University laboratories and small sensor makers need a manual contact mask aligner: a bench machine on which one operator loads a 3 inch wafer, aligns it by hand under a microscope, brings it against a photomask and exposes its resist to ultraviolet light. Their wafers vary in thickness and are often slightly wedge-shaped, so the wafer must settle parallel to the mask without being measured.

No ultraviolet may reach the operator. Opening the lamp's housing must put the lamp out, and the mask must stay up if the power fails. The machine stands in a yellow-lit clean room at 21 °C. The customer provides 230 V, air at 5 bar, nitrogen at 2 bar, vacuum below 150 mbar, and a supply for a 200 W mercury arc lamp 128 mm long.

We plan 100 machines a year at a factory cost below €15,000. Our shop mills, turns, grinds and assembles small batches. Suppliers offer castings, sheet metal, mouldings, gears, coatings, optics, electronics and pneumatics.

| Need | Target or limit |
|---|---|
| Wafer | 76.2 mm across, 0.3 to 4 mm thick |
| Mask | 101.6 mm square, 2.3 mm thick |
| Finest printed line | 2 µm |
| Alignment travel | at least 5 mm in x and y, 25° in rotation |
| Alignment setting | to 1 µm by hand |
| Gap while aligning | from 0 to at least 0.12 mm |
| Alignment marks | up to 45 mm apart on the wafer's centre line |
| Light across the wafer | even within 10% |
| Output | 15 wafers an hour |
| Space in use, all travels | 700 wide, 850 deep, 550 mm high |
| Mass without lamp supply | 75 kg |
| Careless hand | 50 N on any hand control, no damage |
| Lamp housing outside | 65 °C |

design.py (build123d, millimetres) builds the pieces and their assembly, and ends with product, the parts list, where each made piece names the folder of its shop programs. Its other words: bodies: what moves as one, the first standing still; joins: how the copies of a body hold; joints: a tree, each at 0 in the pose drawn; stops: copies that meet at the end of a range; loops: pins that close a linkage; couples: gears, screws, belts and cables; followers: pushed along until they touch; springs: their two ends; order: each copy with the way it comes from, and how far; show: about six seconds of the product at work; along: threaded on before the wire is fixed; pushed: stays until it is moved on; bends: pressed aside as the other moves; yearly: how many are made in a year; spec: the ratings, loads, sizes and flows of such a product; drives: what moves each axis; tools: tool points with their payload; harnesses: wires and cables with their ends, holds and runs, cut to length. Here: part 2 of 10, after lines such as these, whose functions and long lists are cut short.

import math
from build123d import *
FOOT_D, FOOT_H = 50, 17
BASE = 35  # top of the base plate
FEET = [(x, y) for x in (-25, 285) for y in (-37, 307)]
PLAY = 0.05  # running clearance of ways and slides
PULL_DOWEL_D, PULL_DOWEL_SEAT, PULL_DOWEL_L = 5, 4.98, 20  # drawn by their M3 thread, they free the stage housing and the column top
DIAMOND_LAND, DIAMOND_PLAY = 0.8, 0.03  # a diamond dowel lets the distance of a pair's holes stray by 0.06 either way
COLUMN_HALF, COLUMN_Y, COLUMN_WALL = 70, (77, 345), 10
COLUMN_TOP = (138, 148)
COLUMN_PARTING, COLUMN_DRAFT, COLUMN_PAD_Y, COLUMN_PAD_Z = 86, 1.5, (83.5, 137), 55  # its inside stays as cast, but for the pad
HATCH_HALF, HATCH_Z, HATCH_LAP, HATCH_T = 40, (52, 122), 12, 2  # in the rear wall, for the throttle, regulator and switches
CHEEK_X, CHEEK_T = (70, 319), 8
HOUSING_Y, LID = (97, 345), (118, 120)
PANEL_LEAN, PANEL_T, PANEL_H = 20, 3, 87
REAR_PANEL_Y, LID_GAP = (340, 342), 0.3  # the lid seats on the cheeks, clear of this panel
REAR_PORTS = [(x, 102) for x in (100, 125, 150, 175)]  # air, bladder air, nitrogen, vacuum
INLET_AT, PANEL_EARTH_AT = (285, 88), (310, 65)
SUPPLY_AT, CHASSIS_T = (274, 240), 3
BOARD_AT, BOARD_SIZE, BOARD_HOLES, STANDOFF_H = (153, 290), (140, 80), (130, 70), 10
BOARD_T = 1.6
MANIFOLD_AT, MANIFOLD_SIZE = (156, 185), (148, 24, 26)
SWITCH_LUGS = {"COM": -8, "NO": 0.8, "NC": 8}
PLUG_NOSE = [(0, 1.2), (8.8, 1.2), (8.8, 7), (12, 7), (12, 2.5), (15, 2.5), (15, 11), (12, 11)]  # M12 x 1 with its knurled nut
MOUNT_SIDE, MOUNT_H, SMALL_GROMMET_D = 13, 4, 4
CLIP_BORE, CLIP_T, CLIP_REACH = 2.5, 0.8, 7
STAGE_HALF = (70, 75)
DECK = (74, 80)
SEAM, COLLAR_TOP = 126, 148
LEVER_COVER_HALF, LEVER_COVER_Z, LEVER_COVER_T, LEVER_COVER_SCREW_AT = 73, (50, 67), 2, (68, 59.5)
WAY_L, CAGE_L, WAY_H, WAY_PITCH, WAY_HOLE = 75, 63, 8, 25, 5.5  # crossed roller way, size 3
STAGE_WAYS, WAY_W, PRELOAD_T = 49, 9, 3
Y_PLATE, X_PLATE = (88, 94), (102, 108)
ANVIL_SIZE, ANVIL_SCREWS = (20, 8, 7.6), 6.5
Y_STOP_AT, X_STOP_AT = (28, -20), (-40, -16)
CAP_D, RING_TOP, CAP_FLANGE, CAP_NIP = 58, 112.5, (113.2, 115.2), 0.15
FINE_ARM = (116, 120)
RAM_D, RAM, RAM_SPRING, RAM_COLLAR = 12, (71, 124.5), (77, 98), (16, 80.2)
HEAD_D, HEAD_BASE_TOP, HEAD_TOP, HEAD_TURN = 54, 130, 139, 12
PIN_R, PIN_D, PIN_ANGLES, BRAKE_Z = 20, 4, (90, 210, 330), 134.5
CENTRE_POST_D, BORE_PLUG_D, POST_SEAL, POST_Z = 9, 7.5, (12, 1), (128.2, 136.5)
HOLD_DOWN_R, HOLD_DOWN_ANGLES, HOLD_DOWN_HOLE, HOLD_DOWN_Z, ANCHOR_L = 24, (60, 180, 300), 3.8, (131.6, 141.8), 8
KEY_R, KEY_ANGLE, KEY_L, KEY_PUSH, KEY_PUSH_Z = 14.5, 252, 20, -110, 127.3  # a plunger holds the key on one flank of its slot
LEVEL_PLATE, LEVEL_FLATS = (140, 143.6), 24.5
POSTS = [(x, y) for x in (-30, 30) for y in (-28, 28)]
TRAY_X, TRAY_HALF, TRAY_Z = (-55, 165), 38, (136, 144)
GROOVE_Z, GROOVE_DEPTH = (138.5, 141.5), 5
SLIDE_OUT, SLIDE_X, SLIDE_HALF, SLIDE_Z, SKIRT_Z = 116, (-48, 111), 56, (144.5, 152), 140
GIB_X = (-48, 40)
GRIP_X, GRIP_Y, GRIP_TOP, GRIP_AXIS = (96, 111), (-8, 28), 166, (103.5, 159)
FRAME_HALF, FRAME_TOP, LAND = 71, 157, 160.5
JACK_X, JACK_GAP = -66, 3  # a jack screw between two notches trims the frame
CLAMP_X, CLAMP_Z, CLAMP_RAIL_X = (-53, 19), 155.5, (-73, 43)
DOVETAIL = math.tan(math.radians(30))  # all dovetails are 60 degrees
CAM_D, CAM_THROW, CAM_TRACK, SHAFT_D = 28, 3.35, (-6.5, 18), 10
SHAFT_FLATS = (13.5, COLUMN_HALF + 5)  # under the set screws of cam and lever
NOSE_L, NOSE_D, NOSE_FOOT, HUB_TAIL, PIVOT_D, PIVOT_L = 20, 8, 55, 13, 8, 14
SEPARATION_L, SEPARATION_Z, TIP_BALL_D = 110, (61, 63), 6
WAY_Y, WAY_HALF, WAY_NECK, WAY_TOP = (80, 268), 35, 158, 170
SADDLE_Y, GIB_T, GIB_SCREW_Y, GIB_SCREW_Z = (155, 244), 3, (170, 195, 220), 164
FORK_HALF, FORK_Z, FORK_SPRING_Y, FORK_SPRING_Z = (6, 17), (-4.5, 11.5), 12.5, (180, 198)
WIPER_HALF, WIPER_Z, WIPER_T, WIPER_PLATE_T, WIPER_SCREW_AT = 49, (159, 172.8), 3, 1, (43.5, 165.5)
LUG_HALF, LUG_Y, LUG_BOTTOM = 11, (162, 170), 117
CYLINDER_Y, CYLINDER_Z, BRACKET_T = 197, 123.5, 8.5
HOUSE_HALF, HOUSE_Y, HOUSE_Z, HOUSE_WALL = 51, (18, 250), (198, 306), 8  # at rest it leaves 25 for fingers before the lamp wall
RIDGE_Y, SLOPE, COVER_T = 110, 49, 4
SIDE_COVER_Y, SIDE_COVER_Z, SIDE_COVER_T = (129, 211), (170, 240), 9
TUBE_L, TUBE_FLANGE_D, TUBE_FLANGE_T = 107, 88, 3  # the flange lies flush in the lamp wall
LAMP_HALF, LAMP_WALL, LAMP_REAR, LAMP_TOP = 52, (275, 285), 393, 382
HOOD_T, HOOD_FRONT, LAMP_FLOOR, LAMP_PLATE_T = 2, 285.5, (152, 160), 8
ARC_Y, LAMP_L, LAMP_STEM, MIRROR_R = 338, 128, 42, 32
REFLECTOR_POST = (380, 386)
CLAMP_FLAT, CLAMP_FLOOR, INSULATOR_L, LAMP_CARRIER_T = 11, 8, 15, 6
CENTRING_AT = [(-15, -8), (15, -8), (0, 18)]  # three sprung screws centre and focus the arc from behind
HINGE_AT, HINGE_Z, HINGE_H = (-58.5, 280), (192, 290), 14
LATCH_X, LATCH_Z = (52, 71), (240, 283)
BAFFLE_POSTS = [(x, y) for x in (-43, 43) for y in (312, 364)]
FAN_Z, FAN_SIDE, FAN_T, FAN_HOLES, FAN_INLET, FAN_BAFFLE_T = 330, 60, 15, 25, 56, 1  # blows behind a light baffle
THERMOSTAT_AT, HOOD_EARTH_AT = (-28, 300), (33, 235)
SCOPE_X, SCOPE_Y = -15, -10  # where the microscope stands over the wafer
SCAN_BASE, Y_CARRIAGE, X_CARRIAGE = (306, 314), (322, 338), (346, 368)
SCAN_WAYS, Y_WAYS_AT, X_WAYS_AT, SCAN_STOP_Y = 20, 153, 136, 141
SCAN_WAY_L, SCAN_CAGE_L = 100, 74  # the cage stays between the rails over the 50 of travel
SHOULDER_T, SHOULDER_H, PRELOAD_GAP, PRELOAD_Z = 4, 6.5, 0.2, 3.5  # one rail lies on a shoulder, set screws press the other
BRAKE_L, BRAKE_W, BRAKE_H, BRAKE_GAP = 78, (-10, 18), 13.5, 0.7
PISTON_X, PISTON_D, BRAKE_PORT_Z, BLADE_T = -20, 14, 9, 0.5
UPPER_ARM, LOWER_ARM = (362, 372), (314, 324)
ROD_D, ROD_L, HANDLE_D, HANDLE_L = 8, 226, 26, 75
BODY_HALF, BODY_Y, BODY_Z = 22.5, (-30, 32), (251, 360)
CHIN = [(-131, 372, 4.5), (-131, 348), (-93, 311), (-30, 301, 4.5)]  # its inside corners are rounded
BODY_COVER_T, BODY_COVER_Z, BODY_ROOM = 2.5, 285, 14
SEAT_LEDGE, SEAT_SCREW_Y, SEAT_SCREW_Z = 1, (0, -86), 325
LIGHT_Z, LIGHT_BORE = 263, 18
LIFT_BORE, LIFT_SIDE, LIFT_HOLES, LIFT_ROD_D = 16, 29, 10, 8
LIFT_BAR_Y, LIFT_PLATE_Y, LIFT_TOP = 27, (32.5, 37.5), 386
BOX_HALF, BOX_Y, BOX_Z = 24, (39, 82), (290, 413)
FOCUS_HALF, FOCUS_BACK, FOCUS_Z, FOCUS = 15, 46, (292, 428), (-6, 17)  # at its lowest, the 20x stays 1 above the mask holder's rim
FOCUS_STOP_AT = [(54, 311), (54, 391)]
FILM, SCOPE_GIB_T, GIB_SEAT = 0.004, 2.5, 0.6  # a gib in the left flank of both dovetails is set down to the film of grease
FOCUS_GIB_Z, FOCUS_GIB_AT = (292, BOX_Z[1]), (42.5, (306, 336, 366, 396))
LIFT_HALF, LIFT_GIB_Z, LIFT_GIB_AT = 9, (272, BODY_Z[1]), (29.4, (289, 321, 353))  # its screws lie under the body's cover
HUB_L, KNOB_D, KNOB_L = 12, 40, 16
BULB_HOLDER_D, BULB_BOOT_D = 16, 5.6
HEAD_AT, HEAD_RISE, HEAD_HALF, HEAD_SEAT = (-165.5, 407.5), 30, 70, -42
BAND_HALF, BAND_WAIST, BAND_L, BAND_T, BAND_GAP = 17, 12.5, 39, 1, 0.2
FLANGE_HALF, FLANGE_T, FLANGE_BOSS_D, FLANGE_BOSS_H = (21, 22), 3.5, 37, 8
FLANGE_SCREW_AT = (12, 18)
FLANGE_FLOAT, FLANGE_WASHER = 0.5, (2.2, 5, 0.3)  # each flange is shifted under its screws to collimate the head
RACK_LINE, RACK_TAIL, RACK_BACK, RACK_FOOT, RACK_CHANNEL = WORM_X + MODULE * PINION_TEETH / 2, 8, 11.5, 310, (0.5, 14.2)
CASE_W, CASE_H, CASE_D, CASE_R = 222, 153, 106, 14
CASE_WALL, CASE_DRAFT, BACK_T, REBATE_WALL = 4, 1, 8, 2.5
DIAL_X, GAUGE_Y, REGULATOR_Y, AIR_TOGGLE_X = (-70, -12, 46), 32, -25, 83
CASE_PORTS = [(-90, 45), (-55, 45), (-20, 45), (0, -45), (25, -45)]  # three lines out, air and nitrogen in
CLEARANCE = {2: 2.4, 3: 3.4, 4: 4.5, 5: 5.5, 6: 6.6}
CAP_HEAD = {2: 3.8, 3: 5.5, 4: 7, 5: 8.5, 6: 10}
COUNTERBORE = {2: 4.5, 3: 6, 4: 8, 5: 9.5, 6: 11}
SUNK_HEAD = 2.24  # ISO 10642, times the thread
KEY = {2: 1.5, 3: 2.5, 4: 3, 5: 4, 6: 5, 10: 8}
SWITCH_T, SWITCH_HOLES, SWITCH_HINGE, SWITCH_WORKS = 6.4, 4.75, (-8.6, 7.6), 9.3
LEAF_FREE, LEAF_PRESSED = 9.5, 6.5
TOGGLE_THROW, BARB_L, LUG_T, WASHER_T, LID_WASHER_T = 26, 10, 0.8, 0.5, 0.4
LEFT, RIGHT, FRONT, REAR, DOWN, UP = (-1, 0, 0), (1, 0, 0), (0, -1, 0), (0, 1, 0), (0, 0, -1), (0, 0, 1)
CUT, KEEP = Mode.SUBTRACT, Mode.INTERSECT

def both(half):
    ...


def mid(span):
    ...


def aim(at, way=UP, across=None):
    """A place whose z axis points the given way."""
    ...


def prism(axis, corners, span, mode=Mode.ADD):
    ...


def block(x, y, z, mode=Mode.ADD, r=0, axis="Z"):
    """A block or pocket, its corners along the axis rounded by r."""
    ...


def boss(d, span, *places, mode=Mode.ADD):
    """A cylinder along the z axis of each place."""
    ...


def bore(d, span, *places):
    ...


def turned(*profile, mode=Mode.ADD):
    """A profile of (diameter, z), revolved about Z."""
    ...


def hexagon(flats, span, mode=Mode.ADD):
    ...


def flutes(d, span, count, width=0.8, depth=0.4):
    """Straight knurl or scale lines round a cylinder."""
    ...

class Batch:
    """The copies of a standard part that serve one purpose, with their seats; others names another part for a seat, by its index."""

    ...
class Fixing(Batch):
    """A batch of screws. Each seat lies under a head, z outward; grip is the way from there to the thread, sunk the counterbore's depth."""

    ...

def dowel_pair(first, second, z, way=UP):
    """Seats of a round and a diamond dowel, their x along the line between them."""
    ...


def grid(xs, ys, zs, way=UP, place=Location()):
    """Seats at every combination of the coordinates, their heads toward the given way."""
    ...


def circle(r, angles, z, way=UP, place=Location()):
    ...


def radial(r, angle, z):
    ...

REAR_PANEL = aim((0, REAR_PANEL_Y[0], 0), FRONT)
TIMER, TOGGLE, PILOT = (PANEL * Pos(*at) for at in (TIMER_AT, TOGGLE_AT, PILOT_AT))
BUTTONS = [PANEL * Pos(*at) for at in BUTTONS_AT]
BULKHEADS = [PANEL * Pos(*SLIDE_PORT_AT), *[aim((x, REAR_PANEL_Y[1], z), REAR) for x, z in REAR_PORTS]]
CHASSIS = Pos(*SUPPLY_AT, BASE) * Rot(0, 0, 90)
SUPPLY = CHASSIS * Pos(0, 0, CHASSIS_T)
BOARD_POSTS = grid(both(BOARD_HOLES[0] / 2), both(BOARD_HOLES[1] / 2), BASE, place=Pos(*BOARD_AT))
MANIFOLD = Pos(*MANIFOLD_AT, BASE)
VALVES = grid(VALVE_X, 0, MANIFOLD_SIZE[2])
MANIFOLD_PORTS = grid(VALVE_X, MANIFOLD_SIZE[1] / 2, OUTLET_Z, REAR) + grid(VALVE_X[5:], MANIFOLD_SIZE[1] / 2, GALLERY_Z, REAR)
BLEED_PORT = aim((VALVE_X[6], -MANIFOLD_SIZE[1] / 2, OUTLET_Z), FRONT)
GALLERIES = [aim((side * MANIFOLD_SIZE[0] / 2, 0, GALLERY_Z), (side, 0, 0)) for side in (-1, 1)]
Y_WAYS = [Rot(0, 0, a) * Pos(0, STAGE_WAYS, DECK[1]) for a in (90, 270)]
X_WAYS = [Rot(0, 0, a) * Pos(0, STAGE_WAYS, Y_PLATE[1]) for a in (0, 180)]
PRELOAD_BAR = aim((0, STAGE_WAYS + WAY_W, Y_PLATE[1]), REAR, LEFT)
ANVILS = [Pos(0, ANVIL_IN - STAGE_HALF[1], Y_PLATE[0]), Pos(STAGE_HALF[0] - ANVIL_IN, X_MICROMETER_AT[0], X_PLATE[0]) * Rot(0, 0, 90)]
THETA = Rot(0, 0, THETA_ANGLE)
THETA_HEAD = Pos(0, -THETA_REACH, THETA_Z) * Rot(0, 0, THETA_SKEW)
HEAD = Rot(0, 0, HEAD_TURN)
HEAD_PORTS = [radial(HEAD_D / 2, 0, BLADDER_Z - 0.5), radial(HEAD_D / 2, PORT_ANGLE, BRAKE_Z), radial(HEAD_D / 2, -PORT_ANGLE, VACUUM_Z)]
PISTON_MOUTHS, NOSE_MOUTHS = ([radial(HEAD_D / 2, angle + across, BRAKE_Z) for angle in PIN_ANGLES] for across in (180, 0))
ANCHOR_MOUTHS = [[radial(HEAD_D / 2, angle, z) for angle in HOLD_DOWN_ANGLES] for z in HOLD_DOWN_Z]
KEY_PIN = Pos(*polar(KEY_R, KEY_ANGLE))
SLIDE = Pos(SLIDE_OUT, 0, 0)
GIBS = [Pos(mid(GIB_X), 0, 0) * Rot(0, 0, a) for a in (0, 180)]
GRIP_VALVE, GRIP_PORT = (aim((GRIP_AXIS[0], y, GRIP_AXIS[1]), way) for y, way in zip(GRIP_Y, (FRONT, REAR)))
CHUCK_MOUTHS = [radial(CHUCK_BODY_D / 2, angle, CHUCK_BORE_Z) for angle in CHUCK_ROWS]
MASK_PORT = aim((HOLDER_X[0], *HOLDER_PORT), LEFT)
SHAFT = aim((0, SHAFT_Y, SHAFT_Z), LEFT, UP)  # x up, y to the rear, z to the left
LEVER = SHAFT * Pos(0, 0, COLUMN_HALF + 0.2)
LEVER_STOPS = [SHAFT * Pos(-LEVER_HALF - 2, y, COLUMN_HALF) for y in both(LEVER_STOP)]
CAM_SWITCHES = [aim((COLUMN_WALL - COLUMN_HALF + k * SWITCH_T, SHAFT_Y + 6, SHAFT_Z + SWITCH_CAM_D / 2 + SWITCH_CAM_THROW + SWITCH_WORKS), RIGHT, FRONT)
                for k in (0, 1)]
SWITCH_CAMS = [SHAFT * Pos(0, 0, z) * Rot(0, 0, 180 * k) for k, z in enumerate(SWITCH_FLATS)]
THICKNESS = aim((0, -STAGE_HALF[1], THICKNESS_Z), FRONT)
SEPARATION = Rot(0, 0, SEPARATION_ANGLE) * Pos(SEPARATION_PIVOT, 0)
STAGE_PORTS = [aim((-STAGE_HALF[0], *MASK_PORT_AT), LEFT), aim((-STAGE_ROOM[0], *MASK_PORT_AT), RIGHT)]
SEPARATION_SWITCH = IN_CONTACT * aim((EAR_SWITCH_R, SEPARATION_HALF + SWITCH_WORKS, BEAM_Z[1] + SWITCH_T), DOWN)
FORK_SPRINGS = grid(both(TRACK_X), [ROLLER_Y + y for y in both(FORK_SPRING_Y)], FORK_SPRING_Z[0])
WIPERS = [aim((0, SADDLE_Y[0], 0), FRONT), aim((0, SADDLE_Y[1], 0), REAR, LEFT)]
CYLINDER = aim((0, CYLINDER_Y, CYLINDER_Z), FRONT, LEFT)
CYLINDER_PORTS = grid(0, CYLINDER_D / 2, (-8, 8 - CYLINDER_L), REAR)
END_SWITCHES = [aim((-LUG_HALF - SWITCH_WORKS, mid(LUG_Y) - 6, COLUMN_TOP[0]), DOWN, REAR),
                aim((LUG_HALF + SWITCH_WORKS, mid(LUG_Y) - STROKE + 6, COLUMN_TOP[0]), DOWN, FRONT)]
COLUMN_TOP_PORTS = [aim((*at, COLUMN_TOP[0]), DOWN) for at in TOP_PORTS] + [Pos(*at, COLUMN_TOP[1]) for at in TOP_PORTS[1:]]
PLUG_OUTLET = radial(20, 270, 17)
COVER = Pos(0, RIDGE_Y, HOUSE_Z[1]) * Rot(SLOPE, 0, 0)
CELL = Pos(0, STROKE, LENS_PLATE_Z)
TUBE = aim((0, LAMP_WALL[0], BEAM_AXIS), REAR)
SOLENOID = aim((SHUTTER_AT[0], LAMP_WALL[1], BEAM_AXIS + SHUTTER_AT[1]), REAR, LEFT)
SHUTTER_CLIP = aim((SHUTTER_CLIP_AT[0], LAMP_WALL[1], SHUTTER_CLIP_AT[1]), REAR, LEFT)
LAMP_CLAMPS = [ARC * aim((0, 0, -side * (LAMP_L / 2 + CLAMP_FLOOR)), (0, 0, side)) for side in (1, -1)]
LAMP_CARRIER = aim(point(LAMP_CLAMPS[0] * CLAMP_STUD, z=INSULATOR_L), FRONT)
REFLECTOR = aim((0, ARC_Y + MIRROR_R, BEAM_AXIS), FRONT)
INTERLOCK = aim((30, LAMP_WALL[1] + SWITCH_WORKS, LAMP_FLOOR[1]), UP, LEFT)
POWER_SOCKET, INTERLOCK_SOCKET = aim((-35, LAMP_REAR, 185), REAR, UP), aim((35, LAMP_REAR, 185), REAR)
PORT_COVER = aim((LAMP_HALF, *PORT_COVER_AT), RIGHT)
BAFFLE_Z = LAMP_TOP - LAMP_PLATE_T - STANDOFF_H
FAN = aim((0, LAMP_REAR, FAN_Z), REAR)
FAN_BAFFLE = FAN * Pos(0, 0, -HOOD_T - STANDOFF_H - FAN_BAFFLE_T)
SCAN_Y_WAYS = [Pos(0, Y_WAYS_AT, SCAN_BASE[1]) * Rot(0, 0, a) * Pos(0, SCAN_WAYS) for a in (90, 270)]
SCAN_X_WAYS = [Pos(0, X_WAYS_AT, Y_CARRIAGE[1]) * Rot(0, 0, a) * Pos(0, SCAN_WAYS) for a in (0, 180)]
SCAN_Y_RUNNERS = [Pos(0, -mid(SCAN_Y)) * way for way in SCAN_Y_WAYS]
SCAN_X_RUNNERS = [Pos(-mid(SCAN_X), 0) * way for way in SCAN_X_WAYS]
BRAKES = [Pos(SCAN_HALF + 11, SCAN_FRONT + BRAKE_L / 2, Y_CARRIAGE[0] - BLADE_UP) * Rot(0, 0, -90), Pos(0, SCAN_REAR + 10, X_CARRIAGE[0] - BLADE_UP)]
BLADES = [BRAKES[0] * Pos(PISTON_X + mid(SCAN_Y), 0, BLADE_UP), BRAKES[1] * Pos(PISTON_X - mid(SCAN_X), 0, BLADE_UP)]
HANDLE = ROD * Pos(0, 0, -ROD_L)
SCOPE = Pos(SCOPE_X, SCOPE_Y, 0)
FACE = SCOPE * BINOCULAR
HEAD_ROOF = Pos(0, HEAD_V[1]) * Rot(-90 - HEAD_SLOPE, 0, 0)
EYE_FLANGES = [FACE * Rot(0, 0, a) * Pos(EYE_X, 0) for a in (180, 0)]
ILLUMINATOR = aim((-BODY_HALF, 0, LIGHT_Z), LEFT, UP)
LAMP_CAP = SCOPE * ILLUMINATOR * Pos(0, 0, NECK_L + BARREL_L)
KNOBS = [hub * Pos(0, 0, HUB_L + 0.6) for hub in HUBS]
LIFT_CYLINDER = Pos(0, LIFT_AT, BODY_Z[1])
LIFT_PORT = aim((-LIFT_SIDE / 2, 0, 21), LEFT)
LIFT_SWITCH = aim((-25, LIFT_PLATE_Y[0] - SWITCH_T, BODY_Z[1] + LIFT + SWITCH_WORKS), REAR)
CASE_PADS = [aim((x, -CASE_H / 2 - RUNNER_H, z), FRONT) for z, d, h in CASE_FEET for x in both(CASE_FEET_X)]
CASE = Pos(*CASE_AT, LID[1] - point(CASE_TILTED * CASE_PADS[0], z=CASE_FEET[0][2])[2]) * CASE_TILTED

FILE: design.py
GAUGES, REGULATORS = grid(DIAL_X, GAUGE_Y, 0, place=CASE), grid(DIAL_X, REGULATOR_Y, 0, place=CASE)
LOCK_RINGS = [place * Pos(0, 0, 5.5) for place in REGULATORS]
AIR_TOGGLES = grid(AIR_TOGGLE_X, (GAUGE_Y - 3, REGULATOR_Y - 2), 0, place=CASE)
CASE_SIDE = Pos(CASE_W / 2, 30, 0) * Rot(0, 90 - CASE_DRAFT, 0) * Pos(22, 0, 0)
DISTRIBUTOR = CASE * CASE_SIDE * Pos(0, 0, -CASE_WALL)
DISTRIBUTOR_PORTS = grid(8, (-11, -1.5, 8), -9, RIGHT)
REGULATOR_PORTS = grid(0, (0, 11, -11), -CASE_WALL - 34, DOWN)  # inlet, gauge, outlet
BACK_PORTS = [CASE * aim((x, y, z), way) for z, way in ((-CASE_D, DOWN), (BACK_T - CASE_D, UP)) for x, y in CASE_PORTS]

SWITCHES = [*CAM_SWITCHES, SEPARATION_SWITCH, *END_SWITCHES, INTERLOCK, SCOPE * LIFT_SWITCH]
LEAVES = [LEAF_PRESSED, LEAF_FREE, LEAF_FREE, LEAF_PRESSED, LEAF_FREE, LEAF_PRESSED, LEAF_FREE]


# Fixings


def way_holes(length):
    return [(k + 0.5) * WAY_PITCH - length / 2 for k in range(length // WAY_PITCH)]


def on_ways(ways, side, z, length=WAY_L):
    return [way * Pos(x, side * WAY_HOLE, z) for way in ways for x in way_holes(length)]


def on_switch(place, z=SWITCH_T, way=UP):
    return grid(both(SWITCH_HOLES), 0, z, way, place)


def gib_screws(half, neck, at, length, wall):
    """Set screws from the left wall, whose tips stand in seats in the back of a gib."""
    head = half + FILM + abs(at[0] - neck) * DOVETAIL + SCOPE_GIB_T - GIB_SEAT + length
    return Fixing("Set", 3, length, grid(-head, *at, LEFT, SCOPE), sunk=wall - head)


STAGE_CORNERS = (both(62), both(68.5))
FOOT_SCREWS = Fixing("Cap", 6, 20, [aim((x, y, 8), DOWN) for x, y in FEET], FOOT_H - 8)
STAGE_SCREWS = Fixing("Cap", 5, 16, grid(*STAGE_CORNERS, BASE - 9, DOWN), 9, 9)
COLUMN_SCREWS = Fixing("Cap", 6, 20, grid(both(61), (COLUMN_Y[0] + 9, COLUMN_Y[1] - 9), BASE - 10, DOWN), 10, 8)
COLUMN_TOP_SCREWS = Fixing("Cap", 5, 16, grid(both(64), (86, 150, 250, 336), COLUMN_TOP[0] + 4.5), 4.5, 5.5)
HATCH_SCREWS = Fixing("Button", 4, 8, grid(both(HATCH_HALF + 6), COLUMN_Y[1] + HATCH_T, (HATCH_Z[0] - 6, HATCH_Z[1] + 6), REAR), HATCH_T)
CHEEK_MIDDLES = [x + CHEEK_T / 2 for x in CHEEK_X]
CHEEK_SCREWS = Fixing("Cap", 3, 16, grid(CHEEK_MIDDLES, (135, 235, 325), BASE - 9, DOWN), 9, 9)
LID_SCREWS = Fixing("Button", 3, 8, grid(CHEEK_MIDDLES, (150, 334), LID[1] + LID_WASHER_T), LID[1] - LID[0] + LID_WASHER_T)
CHASSIS_SCREWS = Fixing("Cap", 4, 10, grid(both(56), both(33), CHASSIS_T, place=CHASSIS), CHASSIS_T)
SUPPLY_SCREWS = Fixing("Countersunk", 3, 6, grid(both(37), both(31), 0, DOWN, CHASSIS), CHASSIS_T)
BOARD_SCREWS = Fixing("Button", 3, 6, [post * Pos(0, 0, STANDOFF_H + BOARD_T) for post in BOARD_POSTS], BOARD_T)
MANIFOLD_SCREWS = Fixing("Cap", 3, 16, grid(both(56), -8, 10, place=MANIFOLD), 10, MANIFOLD_SIZE[2] - 10)
GALLERY_PLUGS = Fixing("Set", 10, 6, [MANIFOLD * end for end in GALLERIES])
EARTH_GRIP = WASHER_T + LUG_T
EARTH_SCREWS = Fixing("Cap", 4, 10, [Pos(*at, BASE + EARTH_GRIP) for at in ((244, 328), (244, 314), (PANEL_EARTH_AT[0], 310))], EARTH_GRIP)
PANEL_EARTH_SCREW = Fixing("Button", 4, 8, [REAR_PANEL * Pos(*PANEL_EARTH_AT, EARTH_GRIP)], EARTH_GRIP + REAR_PANEL_Y[1] - REAR_PANEL_Y[0])

GUIDE_SCREWS = Fixing("Cap", 4, 16, grid(both(18.5), (-40, 30), BASE + 7), 7)
DECK_WAY_SCREWS = Fixing("Cap", 3, 10, on_ways(Y_WAYS, 1, 4.5), 4.5)
Y_PLATE_SCREWS = Fixing("Button", 4, 8, on_ways(Y_WAYS, -1, WAY_H + 3.5), 3.5, 2.5)
X_WAY_SCREWS = Fixing("Cap", 3, 10, on_ways(X_WAYS, 1, 4.5), 4.5)
X_PLATE_SCREWS = Fixing("Button", 4, 8, on_ways(X_WAYS, -1, WAY_H + 3.5), 3.5, 2.5)
Y_PRELOAD_SCREWS = Fixing("Set", 3, 12, grid(-STAGE_HALF[0], (-WAY_PITCH, 0, WAY_PITCH), DECK[1] + 2.5, LEFT))
X_PRELOAD_SCREWS = Fixing("Set", 3, PRELOAD_T, grid((-WAY_PITCH, 0, WAY_PITCH), 2.5, PRELOAD_T, place=PRELOAD_BAR))
PRELOAD_BAR_SCREWS = Fixing("Countersunk", 3, 10, grid(both(WAY_PITCH / 2), -3, PRELOAD_T, place=PRELOAD_BAR), PRELOAD_T)
Y_ANVIL_SCREWS, X_ANVIL_SCREWS = (Fixing("Cap", 3, 8, grid(both(ANVIL_SCREWS), 0, 2.8, place=anvil), 2.8, 3.2) for anvil in ANVILS)
BEARING_CAP_SCREWS = Fixing("Countersunk", 3, 12, circle(24.75, (0, 90, 180, 270), CAP_FLANGE[1]), CAP_FLANGE[1] - X_PLATE[1])
FINE_ARM_SCREWS = Fixing("Countersunk", 3, 8, circle(14.1, [KEY_ANGLE + a for a in (60, 180, 300)], FINE_ARM[1]), 4)
THETA_SET_SCREW = Fixing("Set", 3, 3, grid(0, -7, 0, FRONT, THETA * THETA_HEAD), sunk=0.5)
RAM_SCREW = Fixing("Countersunk", 4, 10, grid(0, 0, POST_Z[0]), POST_Z[0] - RAM[1])
HEAD_SCREWS = Fixing("Cap", 3, 10, circle(15.2, (120, 300), HEAD_TOP - 3.2, place=HEAD), HEAD_TOP - 3.2 - HEAD_BASE_TOP, 3.2)
TRAY_SCREWS = Fixing("Countersunk", 4, 16, [aim((x, y, TRAY_Z[1])) for x, y in POSTS], 8)
SLIDE_STOPS = Fixing("Countersunk", 3, 8, grid((GIB_X[0] - 1.5, GIB_X[1] + SLIDE_OUT + 1.5), 4.3 - TRAY_HALF, TRAY_Z[1]), TRAY_Z[1] - GROOVE_Z[0])
GIB_SCREWS = Fixing("Cap", 3, 10, [seat for gib in GIBS for seat in grid((-34, 0, 34), 42.5, GROOVE_Z[0] + PLAY, DOWN, SLIDE * gib)],
                    SLIDE_Z[0] - GROOVE_Z[0] - PLAY)
GRIP_SCREWS = Fixing("Countersunk", 3, 12, [SLIDE * aim((GRIP_AXIS[0] + dx, y, SLIDE_Z[0]), DOWN) for dx, y in ((-4, 10), (4, 18))], 7.5)
SLIDE_PLUG = Fixing("Set", 5, 5, grid(SLIDE_X[1], 0, mid(SLIDE_Z), RIGHT, SLIDE))
CHUCK_PLUGS = Fixing("Set", 4, 3, [SLIDE * mouth * Pos(0, 0, -0.3) for mouth in CHUCK_MOUTHS], sunk=0.3)
COLLAR_SCREWS = Fixing("Cap", 4, 16, grid(*STAGE_CORNERS, SEAM + 8), 8, COLLAR_TOP - SEAM - 8)
FRAME_SCREWS = Fixing("Cap", 3, 10, grid(JACK_X, both(25), COLLAR_TOP + 4) + grid(40, both(66), COLLAR_TOP + 4), 4, 9)
FRAME_JACK = Fixing("Set", 4, 10, grid(JACK_X, 0, COLLAR_TOP - JACK_GAP + 10), sunk=2)
REAR_RAIL_SCREWS = Fixing("Cap", 3, 10, grid((-55, -10, 30), FRAME_HALF + 3.5, CLAMP_Z, REAR), 3.5, 3.5)
END_BLOCK_SCREW = Fixing("Cap", 3, 10, grid(58, -FRAME_HALF - 3.5, 164.5, FRONT), 3.5, 3.5)
THICKNESS_SET_SCREW = Fixing("Set", 3, 8, [THICKNESS * radial(10.5, 270, 6)], sunk=1)
CAM_SET_SCREW = Fixing("Set", 5, 6, [SHAFT * radial(SHAFT_D / 2 + 5.5, 0, SHAFT_FLATS[0])], sunk=7)
LEVER_SET_SCREW = Fixing("Set", 5, 6, [LEVER * radial(SHAFT_D / 2 + 5.5, 0, 5)], sunk=2)
SWITCH_CAM_SCREWS = Fixing("Set", 3, 4, [cam * radial(SHAFT_D / 2 + 3.5, 90, 0) for cam in SWITCH_CAMS], sunk=3.5)
CAM_SWITCH_SCREWS = Fixing("Cap", 2, 16, on_switch(CAM_SWITCHES[1]), 2 * SWITCH_T)
SEPARATION_SWITCH_SCREWS = Fixing("Cap", 2, 10, on_switch(SEPARATION_SWITCH, 0, DOWN), SWITCH_T)
LEVER_HUB_SCREW = Fixing("Cap", 3, 8, grid(HUB_TAIL, 0, SEPARATION_Z[0], DOWN, SEPARATION), SEPARATION_Z[1] - SEPARATION_Z[0])
LEVER_COVER_SCREWS = Fixing("Countersunk", 3, 8, grid(-STAGE_HALF[0], both(LEVER_COVER_SCREW_AT[0]), LEVER_COVER_SCREW_AT[1], LEFT), LEVER_COVER_T)

END_SWITCH_SCREWS = Fixing("Cap", 2, 10, on_switch(END_SWITCHES[0]) + on_switch(END_SWITCHES[1]), SWITCH_T)
WAY_SCREWS = Fixing("Cap", 5, 20, grid(both(22), (125, 190, 255), COLUMN_TOP[1] + 12), 12, 10)
BRACKET_SCREWS = Fixing("Cap", 4, 16, grid(both(14), CYLINDER_Y - BRACKET_T / 2, COLUMN_TOP[0] + 5), 5, 5)
SADDLE_GIB_SCREWS = Fixing("Set", 4, 16, grid(HOUSE_HALF - 2, GIB_SCREW_Y, GIB_SCREW_Z, RIGHT), sunk=2)
LUG_SCREWS = Fixing("Cap", 4, 60, grid(both(7.5), mid(LUG_Y), LUG_BOTTOM, DOWN), WAY_TOP + PLAY - LUG_BOTTOM)
HOUSE_SCREWS = Fixing("Cap", 5, 20, grid(both(45), (146, 230), HOUSE_Z[0] - 13, DOWN), 13, 27)
FORK_SCREWS = Fixing("Set", 6, 6, [seat * Pos(0, 0, FORK_SPRING_Z[1] - FORK_SPRING_Z[0] + 6) for seat in FORK_SPRINGS], sunk=2)
WIPER_GRIP = WIPER_T + WIPER_PLATE_T
FRONT_WIPER_SCREWS, REAR_WIPER_SCREWS = (Fixing("Button", 3, 8, grid(both(WIPER_SCREW_AT[0]), WIPER_SCREW_AT[1], WIPER_GRIP, place=wiper), WIPER_GRIP)
                                         for wiper in WIPERS)
MIRROR_COVER_SCREWS = Fixing("Countersunk", 3, 10, grid(both(46), (-16, -67, -118), COVER_T, place=COVER), COVER_T)
LENS_PLATE_SCREWS = Fixing("Countersunk", 3, 10, grid(both(45), both(38), 0, DOWN, CELL), 4)
LENS_CELL_SCREWS = Fixing("Countersunk", 3, 10, circle(44.5, (90, 210, 330), 4, place=CELL), 4)
SIDE_COVER_SCREW = Fixing("Cap", 3, 12, grid(HOUSE_HALF + 5.5, mid(SIDE_COVER_Y), 202, RIGHT), 5.5, 3.5)
LAMP_WALL_SCREWS = Fixing("Cap", 5, 20, grid((-38, 0, 38), mid(LAMP_WALL), COLUMN_TOP[1] - 4.5, DOWN), 4.5, 5.5)
TUBE_SCREWS = Fixing("Countersunk", 4, 10, circle(38, (90, 210, 330), 0, DOWN, TUBE), TUBE_FLANGE_T)
SOLENOID_SCREWS = Fixing("Cap", 3, 10, grid(both(8), 0, -6, DOWN, SOLENOID), 6, 4)
CLIP_SCREW = Fixing("Button", 3, 6, [SHUTTER_CLIP * Pos(0, 0, CLIP_T)], CLIP_T)
LAMP_EARTH_SCREW = Fixing("Button", 4, 8, grid(-36, 380, LAMP_FLOOR[1] + EARTH_GRIP), EARTH_GRIP)
FLOOR_Z, ROOF_Z = mid(LAMP_FLOOR), LAMP_TOP - LAMP_PLATE_T / 2
HOOD_FLOOR_SCREWS = Fixing("Button", 3, 8, grid(LAMP_HALF, (305, 372), FLOOR_Z, RIGHT) + grid(-LAMP_HALF, (305, 372), FLOOR_Z, LEFT), HOOD_T)
HOOD_ROOF_SEATS = grid(both(30), LAMP_REAR, ROOF_Z, REAR) + grid(-LAMP_HALF, (298, 378), ROOF_Z, LEFT)
HOOD_ROOF_SCREWS = Fixing("Button", 3, 8, [seat * Pos(0, 0, LID_WASHER_T) for seat in HOOD_ROOF_SEATS], HOOD_T + LID_WASHER_T)
HOOD_EARTH_SCREW = Fixing("Button", 4, 8, grid(HOOD_EARTH_AT[0], LAMP_REAR - HOOD_T - EARTH_GRIP, HOOD_EARTH_AT[1], FRONT), EARTH_GRIP + HOOD_T)
FAN_SCREWS = Fixing("Cap", 3, 20, grid(both(FAN_HOLES), both(FAN_HOLES), FAN_T - 3, place=FAN), FAN_T - 3 + HOOD_T, 3)
BAFFLE_SCREWS = Fixing("Button", 3, 6, [aim((x, y, BAFFLE_Z - 1), DOWN) for x, y in BAFFLE_POSTS], 1)
HINGE_SCREWS = Fixing("Button", 4, 10, [seat for z in HINGE_Z for seat in grid(HOOD_T - LAMP_HALF, (294, 306), z + HINGE_H / 2, RIGHT)], HOOD_T)
LATCH_BLOCK_SCREWS = Fixing("Button", 4, 10, grid(LAMP_HALF - HOOD_T, 302, (248, 262), LEFT), HOOD_T)
PORT_COVER_SCREWS = Fixing("Button", 3, 6, circle(24, (230, 310), -HOOD_T, DOWN, PORT_COVER), HOOD_T)
INTERLOCK_SCREWS = Fixing("Cap", 2, 10, on_switch(INTERLOCK), SWITCH_T)
LATCH_SCREW = Fixing("Cap", 5, 12, grid(mid(LATCH_X), LAMP_WALL[0] + 5, 273, FRONT), 5, 5)
INSULATOR_SCREW = Fixing("Countersunk", 5, 12, grid(0, 0, -LAMP_CARRIER_T, DOWN, LAMP_CARRIER), LAMP_CARRIER_T)
CENTRING_SCREWS = Fixing("Cap", 4, 25, [LAMP_CARRIER * aim((*at, LAMP_CARRIER.position.Y - REFLECTOR_POST[1]), DOWN) for at in CENTRING_AT], 16)
LAMP_CLAMP_SCREWS = Fixing("Set", 4, 6, [clamp * radial(12, 0, 18) for clamp in LAMP_CLAMPS], sunk=2)
LAMP_LEAD_SCREWS = Fixing("Button", 3, 6, [clamp * radial(CLAMP_FLAT + LUG_T, 180, 3.5) for clamp in LAMP_CLAMPS], LUG_T)
REFLECTOR_POST_SCREWS = Fixing("Countersunk", 3, 16, grid(both(9), mid(REFLECTOR_POST), LAMP_FLOOR[0], DOWN), 8)
REFLECTOR_SCREWS = Fixing("Cap", 3, 12, circle(20, (90, 210, 330), ARC_Y + MIRROR_R - REFLECTOR_POST[1], DOWN, REFLECTOR), 8)

SCAN_BASE_SCREWS = Fixing("Cap", 4, 10, grid(both(37), (124, 180), SCAN_BASE[0] + 3.5), 3.5, 4.5)
SCAN_Y_WAY_SCREWS = Fixing("Cap", 3, 10, on_ways(SCAN_Y_WAYS, 1, 4.5, SCAN_WAY_L), 4.5)
Y_CARRIAGE_SCREWS = Fixing("Cap", 4, 16, on_ways(SCAN_Y_RUNNERS, -1, WAY_H + 11, SCAN_WAY_L), 11, 13)
SCAN_X_WAY_SCREWS = Fixing("Cap", 3, 10, on_ways(SCAN_X_WAYS, 1, 4.5, SCAN_WAY_L), 4.5)
X_CARRIAGE_SCREWS = Fixing("Cap", 4, 16, on_ways(SCAN_X_RUNNERS, -1, WAY_H + 11, SCAN_WAY_L), 11, 11)

SCAN_Y_PRELOAD_SCREWS, SCAN_X_PRELOAD_SCREWS = (Fixing("Set", 3, SHOULDER_T, grid(way_holes(SCAN_WAY_L), WAY_W + SHOULDER_T, PRELOAD_Z, REAR, way))
                                                for way in (SCAN_Y_WAYS[0], SCAN_X_WAYS[1]))
Y_BRAKE_SCREWS, X_BRAKE_SCREWS = (Fixing("Cap", 3, 16, grid((-32, 0, 32), 13.5, 10, place=brake), 10, BRAKE_H - 10) for brake in BRAKES)
Y_BLADE_SCREWS, X_BLADE_SCREWS = (Fixing("Button", 3, 8, grid((0, 24), -18.5, -BLADE_T, DOWN, blade), BLADE_T) for blade in BLADES)
LOWER_ARM_SCREWS = Fixing("Cap", 4, 12, grid(-61, (117, 139), LOWER_ARM[0] + 5), 5, 5)
UPPER_ARM_SCREWS = Fixing("Cap", 4, 16, grid(SCOPE_X - BOX_HALF - 8, (84, 96), 387, LEFT), 8, 5)
HANDLE_SET_SCREW = Fixing("Set", 4, 6, [HANDLE * radial(ROD_D / 2 + 6, 90, -10)], sunk=3)

SCOPE_ARM_SCREWS = Fixing("Cap", 5, 16, grid(both(13), (122, 175), X_CARRIAGE[1] + 7, place=SCOPE), 7, 40)
FOCUS_BOX_SCREWS = Fixing("Cap", 4, 16, grid(both(12), BOX_Y[1] - 9, (377, 403), FRONT, SCOPE), 9, 34)
RACK_SCREWS = Fixing("Cap", 3, 10, grid(RACK_BACK - 4, FOCUS_BACK - 5, (338, 360), FRONT, SCOPE), 5, 3.5)
FOCUS_STOPS = Fixing("Cap", 4, 10, [SCOPE * aim((BOX_HALF - 4.5, *at), RIGHT) for at in FOCUS_STOP_AT], 0, 4.5)
KNOB_SCREWS = Fixing("Countersunk", 3, 10, [SCOPE * knob * Pos(0, 0, KNOB_L) for knob in KNOBS], 4)
KNOB_SET_SCREWS = Fixing("Set", 4, 16, [SCOPE * knob * radial(19, 0, 6) for knob in KNOBS], sunk=1)
LIFT_BAR_SCREWS = Fixing("Countersunk", 4, 16, grid(0, LIFT_BAR_Y, (300, 326, 374), FRONT, SCOPE), LIFT_PLATE_Y[1] - LIFT_BAR_Y)
FOCUS_GIB_SCREWS = gib_screws(FOCUS_HALF, BOX_Y[0], FOCUS_GIB_AT, 5, BOX_HALF)
LIFT_GIB_SCREWS = gib_screws(LIFT_HALF, LIFT_PLATE_Y[0], LIFT_GIB_AT, 5, BODY_HALF - BODY_COVER_T)
LIFT_CYLINDER_SCREWS = Fixing("Cap", 3, 30, [SCOPE * LIFT_CYLINDER * Pos(k, k, 23.5) for k in both(LIFT_HOLES)], 23.5, 3.5)
LIFT_SWITCH_SCREWS = Fixing("Cap", 2, 10, on_switch(SCOPE * LIFT_SWITCH, 0, DOWN), SWITCH_T)
SEAT_SCREWS = Fixing("Cap", 3, 10, grid(BODY_ROOM + 5.5, SEAT_SCREW_Y, SEAT_SCREW_Z, RIGHT, SCOPE), 5.5, 3)
BODY_COVER_SCREWS = Fixing("Countersunk", 3, 8, [SCOPE * aim((-BODY_HALF, y, z), LEFT) for y, z in ((20, 295), (20, 346), (-20, 295), (-126, 360))],
                           BODY_COVER_T)
BARREL_SET_SCREWS = Fixing("Set", 3, 20, grid(both(18.5), -LIGHT_BORE / 2 - 20, LIGHT_Z, FRONT, SCOPE), sunk=1)
CARRIER_SCREWS = Fixing("Cap", 3, 12, grid(both(9.5), both(11.5), BODY_Z[0] - 5, DOWN, SCOPE), 5, 15)
BINOCULAR_SCREWS = Fixing("Cap", 3, 10, grid(both(15), (-6, 8), HEAD_SEAT + 4.5, place=FACE), 4.5, 4.5)
BAND_SCREWS = Fixing("Cap", 2, 6, grid(0, (10, 32), BAND_GAP + BAND_T, place=FACE * HEAD_ROOF), BAND_T)
FLANGE_SCREWS = [Fixing("Cap", 2, 6, [flange * Rot(0, 0, a) * Pos(*FLANGE_SCREW_AT, 2) for a in (0, 180)], 2, FLANGE_T - 2) for flange in EYE_FLANGES]
FLANGE_WASHERS = [Batch("Flange washer", [seat * Pos(0, 0, -FLANGE_WASHER[2]) for seat in fixing.seats]) for fixing in FLANGE_SCREWS]
CHIN_PLUG = Fixing("Set", 5, 6, grid(0, CHIN[0][0] + 0.5, 357, FRONT, SCOPE), sunk=0.5)
FILTER_SET_SCREW = Fixing("Set", 4, 6, [SCOPE * ILLUMINATOR * radial(16, 180, 20)], sunk=3)
BULB_SET_SCREW = Fixing("Set", 3, 4, [LAMP_CAP * radial(BULB_HOLDER_D / 2 + 4, 0, 8)], sunk=1.5)

CASE_FOOT_SCREWS = Fixing("Button", 3, 8, [CASE * pad * Pos(0, 0, 3) for pad in CASE_PADS], 3)
BACK_SCREWS = Fixing("Cap", 3, 10, [seat for side in (1, -1)
                                    for seat in grid(both(84), side * (CASE_H / 2 + 1.6), BACK_T / 2 - CASE_D, (0, side, 0), CASE)], REBATE_WALL, 1)
DISTRIBUTOR_SCREW = Fixing("Button", 3, 8, [CASE * CASE_SIDE], CASE_WALL)
DISTRIBUTOR_PLUG = Fixing("Set", 4, 4, grid(0, 17, -9, REAR, DISTRIBUTOR))

LEVER_STOP_PINS = Batch("Dowel 4x18", [stop * Pos(0, 0, -COLUMN_WALL) for stop in LEVER_STOPS])
Y_STOP_PIN, X_STOP_PIN, SCAN_Y_PIN, SCAN_X_PIN = (Batch("Dowel 4x18", [seat]) for seat in (
    Pos(*Y_STOP_AT, DECK[0]), Pos(*X_STOP_AT, Y_PLATE[0]), Pos(0, SCAN_STOP_Y, SCAN_BASE[1] - 6), Pos(0, X_WAYS_AT, Y_CARRIAGE[1] - 6)))
RAM_KEY = Batch("Ram key", [KEY_PIN * Pos(0, 0, FINE_ARM[0])])
STAGE_DOWELS = Batch("Pull dowel", dowel_pair((30, -70), (40, 70), BASE + 8, DOWN), {1: "Diamond pull dowel"})
COLUMN_DOWELS = Batch("Dowel 4x18", dowel_pair((-65, 170), (65, 305), BASE - 10), {1: "Diamond dowel"})
COLUMN_TOP_DOWELS = Batch("Pull dowel", dowel_pair((-65, 180), (65, 225), COLUMN_TOP[1] - PULL_DOWEL_L), {1: "Diamond pull dowel"})
WAY_DOWELS = Batch("Dowel 4x18", dowel_pair((-22, 95), (22, 222), COLUMN_TOP[0]), {1: "Diamond dowel"})
STAGE_BARBS, COLUMN_TOP_BARBS, MASK_BARB, GRIP_BARB, DISTRIBUTOR_BARBS, BACK_BARBS = (Batch("Barb M5", seats) for seats in (
    STAGE_PORTS, COLUMN_TOP_PORTS, [MASK_PORT], [SLIDE * GRIP_PORT], [DISTRIBUTOR * port for port in DISTRIBUTOR_PORTS], BACK_PORTS))
LIFT_BARB = Batch("Restrictor", [SCOPE * LIFT_CYLINDER * LIFT_PORT])
# Nitrogen enters by a 0.15 orifice and bleeds off by one of 0.4, which leaves about 20 mbar under the wafer for each bar on the gauge
# Orifices of 0.5 meter the air into the mirror house's cylinder, so that it cannot lunge when both its sides have been vented
MANIFOLD_BARBS = Batch("Barb M5", [MANIFOLD * port for port in MANIFOLD_PORTS],
                       {0: "Drive restrictor", 1: "Drive restrictor", 5: "Small barb M5", 7: "Small barb M5", 10: "Restrictor", 12: "Check valve"})
BLEED = Batch("Bleed nozzle", [MANIFOLD * BLEED_PORT])
UNIONS = Batch("Bulkhead union", BULKHEADS, {2: "Reducing union"})
BORE_PLUGS = Batch("Bore plug", [HEAD * mouth * Pos(0, 0, -BORE_PLUG_D - 0.3) for mouth in PISTON_MOUTHS])
LEVELLING_SCREWS = Batch("Levelling screw", circle(PIN_R, PIN_ANGLES, LEVEL_PLATE[0] + 0.3, place=HEAD))
HEAD_ANCHORS, PLATE_ANCHORS = (Batch("Anchor pin", [HEAD * mouth * Pos(0, 0, -ANCHOR_L - 0.1) for mouth in mouths]) for mouths in ANCHOR_MOUTHS)
HEAD_BARBS = Batch("Barb M3", [HEAD * port for port in HEAD_PORTS])
THROTTLES = Batch("Throttle", [CYLINDER * port * Rot(0, 0, 180) for port in CYLINDER_PORTS], {1: "Drive regulator"})
SOLENOID_VALVES = Batch("Solenoid valve", [MANIFOLD * seat for seat in VALVES], {8: "Mask valve"})
BOARD_STANDOFFS = Batch("Standoff", BOARD_POSTS)
BAFFLE_STANDOFFS = Batch("Standoff", [aim((x, y, BAFFLE_Z + STANDOFF_H), DOWN) for x, y in BAFFLE_POSTS])
FRONT_NUTS = Batch("Panel nut M8", [place * aim((0, 0, -PANEL_T), DOWN) for place in (PILOT, BULKHEADS[0])])
REAR_NUTS = Batch("Panel nut M8", [aim((x, REAR_PANEL_Y[0], z), FRONT) for x, z in REAR_PORTS])
BUTTON_NUTS = Batch("Panel nut M16", [button * aim((0, 0, -PANEL_T), DOWN) for button in BUTTONS])
SOCKET_NUT = Batch("Panel nut M16", [INTERLOCK_SOCKET * aim((0, 0, -HOOD_T), DOWN)])
LAMP_SOCKET_NUT = Batch("Lock nut M20", [POWER_SOCKET * aim((0, 0, -HOOD_T), DOWN)])
NOSE_NUT = Batch("Lock nut M20", [CYLINDER * Pos(0, 0, BRACKET_T)])
EARTH_WASHERS, LAMP_EARTH_WASHER, PANEL_EARTH_WASHER, HOOD_EARTH_WASHER = (
    Batch("Lock washer", [seat * Pos(0, 0, -EARTH_GRIP) for seat in fixing.seats])
    for fixing in (EARTH_SCREWS, LAMP_EARTH_SCREW, PANEL_EARTH_SCREW, HOOD_EARTH_SCREW))
EARTH_NUT = Batch("Earth nut", grid(PANEL_EARTH_AT[0], REAR_PANEL_Y[1], PANEL_EARTH_AT[1], REAR))
HOOD_EARTH_NUT = Batch("Earth nut", grid(HOOD_EARTH_AT[0], LAMP_REAR, HOOD_EARTH_AT[1], REAR))
LID_WASHERS, ROOF_WASHERS = (Batch("Lid washer", [seat * Pos(0, 0, -LID_WASHER_T) for seat in fixing.seats]) for fixing in (LID_SCREWS, HOOD_ROOF_SCREWS))
FAN_STANDOFFS = Batch("Standoff", grid(both(FAN_HOLES), both(FAN_HOLES), FAN_BAFFLE_T, place=FAN_BAFFLE))
FAN_NUTS = Batch("Baffle nut", grid(both(FAN_HOLES), both(FAN_HOLES), 0, DOWN, FAN_BAFFLE))
MOUNTS = {piece: Batch("Tie mount", seats) for piece, seats in {  # the wires run along each seat's x
    "Base plate": [aim((x, y, BASE), UP, FRONT) for x, y in ((-44, 215), (-44, 165), (-26, 150))] + [aim((-4, 226, BASE), UP, LEFT)],
    "Column": [Pos(COLUMN_HALF - COLUMN_WALL, y, COLUMN_TOP[0]) * Rot(0, COLUMN_DRAFT, 0) * aim((0, 0, -32), LEFT, FRONT) for y in (155, 286)],
    "Left cheek": [aim((CHEEK_X[0] + CHEEK_T, y, z), RIGHT, FRONT) for y, z in ((268, 96), (196, 108))],
    "Power supply": [SUPPLY * aim((x, 30, 30), UP, LEFT) for x in (12, -24)],
    "Manifold": [MANIFOLD * aim((48, -MANIFOLD_SIZE[1] / 2, 18), FRONT, LEFT)],
    "Upper arm": [aim((x, 89, UPPER_ARM[0]), DOWN) for x in (-135, -85)],
    "Scope arm": [SCOPE * aim((-BOX_HALF, 128, 384), LEFT)],
    "Focus box": [SCOPE * aim((-BOX_HALF, 66, 386), LEFT)],
}.items()}
HEAD_MOUNTS = [MOUNTS[piece] for piece in ("Upper arm", "Scope arm", "Focus box")]


# Standard and bought parts that serve several modules


def make_screw(kind, d, length):
    tip = [(0, -length), (0.76 * d, -length), (d, 0.12 * d - length)]
    with BuildPart() as screw:
        if kind == "Cap":
            turned(*tip, (d, 0), (CAP_HEAD[d], 0), (CAP_HEAD[d], 0.9 * d), (CAP_HEAD[d] - 0.2 * d, d), (0, d))
            hexagon(KEY[d], (0.45 * d, d), CUT)
        elif kind == "Countersunk":
            turned(*tip, (d, (1 - SUNK_HEAD) * d / 2), (SUNK_HEAD * d, 0), (0, 0))
            hexagon(0.8 * KEY[d], (-0.45 * d, 0), CUT)
        elif kind == "Button":
            turned(*tip, (d, 0), (1.9 * d, 0), (1.9 * d, 0.08 * d), (1.5 * d, 0.36 * d, 0.6 * d), (0.8 * d, 0.55 * d), (0, 0.55 * d))
            hexagon(0.8 * KEY[d], (0.15 * d, d), CUT)
        else:
            turned(*tip, (d, 0), (0, 0))
            hexagon(d / 2, (-0.4 * min(d, length), 0), CUT)
    return screw.part


def make_dowel(d, length):
    with BuildPart() as pin:
        boss(d, (0, length))
        chamfer(pin.edges().filter_by(GeomType.CIRCLE), d / 10)
    return pin.part


def make_pull_dowel():
    with BuildPart() as pin:
        add(make_dowel(PULL_DOWEL_D, PULL_DOWEL_L))
        bore(3, (PULL_DOWEL_L - 6, PULL_DOWEL_L))  # M3
    return pin.part


def make_diamond_dowel(dowel, d, span):
    """Over the span, the dowel is relieved to two lands that locate along y only"""
    half = [(DIAMOND_LAND / 2, -d / 2), (0.35 * d, 0), (DIAMOND_LAND / 2, d / 2)]
    with BuildPart() as nose:
        boss(d - DIAMOND_PLAY, span)
        prism("Z", half + [(-x, -y) for x, y in half], span, KEEP)
        add(dowel, mode=KEEP)
    with BuildPart() as pin:
        add(dowel)
        bore(2 * d, span)
        add(nose.part)
    return pin.part


def make_nut(d, flats, height):
    with BuildPart() as nut:
        hexagon(flats, (0, height))
        turned((d, 0), (flats, 0), (flats + 1.7 * height, height / 2), (flats, height), (d, height), mode=KEEP)
    return nut.part


def make_ring(inside, outside, height):
    """A plain bush, washer, sleeve or bearing ring."""
    with BuildPart() as ring:
        boss(outside, (0, height))
        bore(inside, (0, height))
    return ring.part


def make_ball(d):
    with BuildPart() as ball:
        Sphere(d / 2)
    return ball.part


def make_o_ring(inside, cord):
    with BuildPart() as ring:
        Torus((inside + cord) / 2, cord / 2)
    return ring.part


def make_barb(thread, flats, tail, length):
    with BuildPart() as barb:
        turned((0, -0.7 * thread), (thread, -0.7 * thread), (thread, 1), (tail, 1), (tail, length - 2.5), (tail + 0.6, length - 2.5), (tail, length),
               (0, length))
        hexagon(flats, (0, 2.5))
        bore(tail - 0.8, both(length))
    return barb.part


def make_standoff():
    with BuildPart() as post:
        hexagon(5.5, (0, STANDOFF_H))
        boss(3, (-6, 0))
        bore(3, (STANDOFF_H - 7, STANDOFF_H))
    return post.part

def make_way_rail(side, length=WAY_L, cage=CAGE_L):
    """One rail of a crossed roller way: the fixed one (side 1), or the moving one with the roller cage (side -1).
    Size 3, 18 x 8: each hole is tapped M4 and counterbored 6. M3 screws pass the fixed rail's 3.3 cores; the moving rail takes M4."""
    low, high = (0, WAY_H - 0.3) if side > 0 else (0.3, WAY_H)
    axis, holes = WAY_H / 2, on_ways([Location()], side, 0, length)
    with BuildPart() as rail:
        prism("X", [(side * y, z) for y, z in ((0.7, low), (WAY_W, low), (WAY_W, high), (0.7, high), (0.7, axis + 1.4), (2.1, axis), (0.7, axis - 1.4))],
              both(length / 2))
        bore(3.3 if side > 0 else 4, (0, WAY_H), *holes)
        bore(COUNTERBORE[3], (4.5, WAY_H) if side > 0 else (0, WAY_H - 4.5), *holes)
        if side < 0:
            prism("X", [(-2.4, axis), (-0.2, axis - 2.2), (2.05, axis), (-0.2, axis + 2.2)], both(cage / 2))
    return rail.part


def make_switch():
    with BuildPart() as case:
        block(both(9.9), (-2.9, 7.3), (0, SWITCH_T))
        block((-9.6, SWITCH_HINGE[0]), (7.3, 8.2), (1.4, 5))
        for x in SWITCH_LUGS.values():
            block((x - 0.25, x + 0.25), (-9.3, -2.9), (1.6, 4.8))
        bore(2.35, (0, SWITCH_T), *on_switch(Location(), 0))
    return case.part


def make_switch_leaf():
    with BuildPart() as leaf:
        block((0, 16), (0, 0.3), (1.4, 5))
    return leaf.part


def make_lens(d, edge, centre):
    """Plano-convex, or plano-concave if the centre is the thinner."""
    sag = centre - edge
    with BuildPart() as lens:
        with BuildSketch(Plane.XZ):
            with BuildLine():
                Polyline((0, centre), (0, 0), (d / 2, 0), (d / 2, edge))
                RadiusArc((0, centre), (d / 2, edge), (d * d / 4 + sag * sag) / (2 * sag))
            make_face()
        revolve(axis=Axis.Z)
    return lens.part


def make_glass_plate(width, length, thickness):
    with BuildPart() as plate:
        block(both(width / 2), both(length / 2), (0, thickness))
    return plate.part


def make_thumb_screw(d, length, head, height):
    with BuildPart() as screw:
        turned((0, -length), (d, -length), (d, 0), (head / 2, 0), (head / 2, 0.6 * height), (head, 0.6 * height), (head, height, 0.4), (0, height))
        flutes(head, (0.6 * height, height), 24, 0.6, 0.3)
    return screw.part


def make_shoulder_screw(d, length, thread, head):
    """From the face that its shoulder seats on, the thread along z; thread and head are (diameter, length)."""
    top = -length - head[1]
    with BuildPart() as screw:
        turned((0, top), (head[0], top), (head[0], -length), (d, -length), (d, 0), (thread[0], 0), thread, (0, thread[1]))
        hexagon(d / 2, (top, top + 0.4 * d), CUT)
    return screw.part


def make_round_socket(thread, wall):
    with BuildPart() as socket:
        turned((0, -wall - 7), (thread - 3, -wall - 7), (thread - 3, -wall - 4), (thread, -wall - 4), (thread, 0), (thread + 3, 0), (thread + 3, 2),
               (thread, 2), (thread, 7), (thread - 3, 7), (thread - 3, 1), (0, 1))
    return socket.part


def make_round_plug():
    with BuildPart() as plug:
        turned(*PLUG_NOSE, (12, 24), (8, 30), (0, 30))
        flutes(15, (2.5, 11), 20)
    return plug.part


def make_angled_plug():
    with BuildPart() as plug:
        turned(*PLUG_NOSE, (12, 24, 2), (0, 24))
        flutes(15, (2.5, 11), 20)
        boss(10, (-20, 0), PLUG_OUTLET)
    return plug.part


def make_lock_washer(inside, outside, thickness, teeth):
    """Its teeth bite through the paint, and so earth the piece beneath."""
    with BuildPart() as washer:
        add(make_ring(inside, outside, thickness))
        flutes(outside, (0, thickness), teeth, outside / 10, outside / 8)
    return washer.part


def make_tie_mount():
    with BuildPart() as mount:
        block(both(MOUNT_SIDE / 2), both(MOUNT_SIDE / 2), (0, 1.5), r=1)
        block(both(3.5), both(2.5), (1.5, MOUNT_H))
        block(both(1.6), both(2.5), (1.5, 3), CUT)
    return mount.part


def make_grommet(hole, inside):
    with BuildPart() as grommet:
        turned((inside, -6), (hole + 0.2, -6), (hole + 0.2, 0), (hole + 2, 0), (hole + 2, 1.5, 0.8), (inside, 1.5))
    return grommet.part


def make_cable_clip():
    loop = aim((CLIP_REACH, 0, CLIP_BORE / 2 + CLIP_T), REAR)
    with BuildPart() as clip:
        block((-4, CLIP_REACH), both(4), (0, CLIP_T))
        boss(CLIP_BORE + 2 * CLIP_T, both(4), loop)
        bore(CLIP_BORE, both(4), loop)
        bore(CLEARANCE[3], (0, CLIP_T))
    return clip.part


def blades(tips, width, root):
    """Solder lugs or tabs, from a unit's back to their tips."""
    for x, y, z in tips:
        block((x - 0.25, x + 0.25), (y - width / 2, y + width / 2), (z, root))
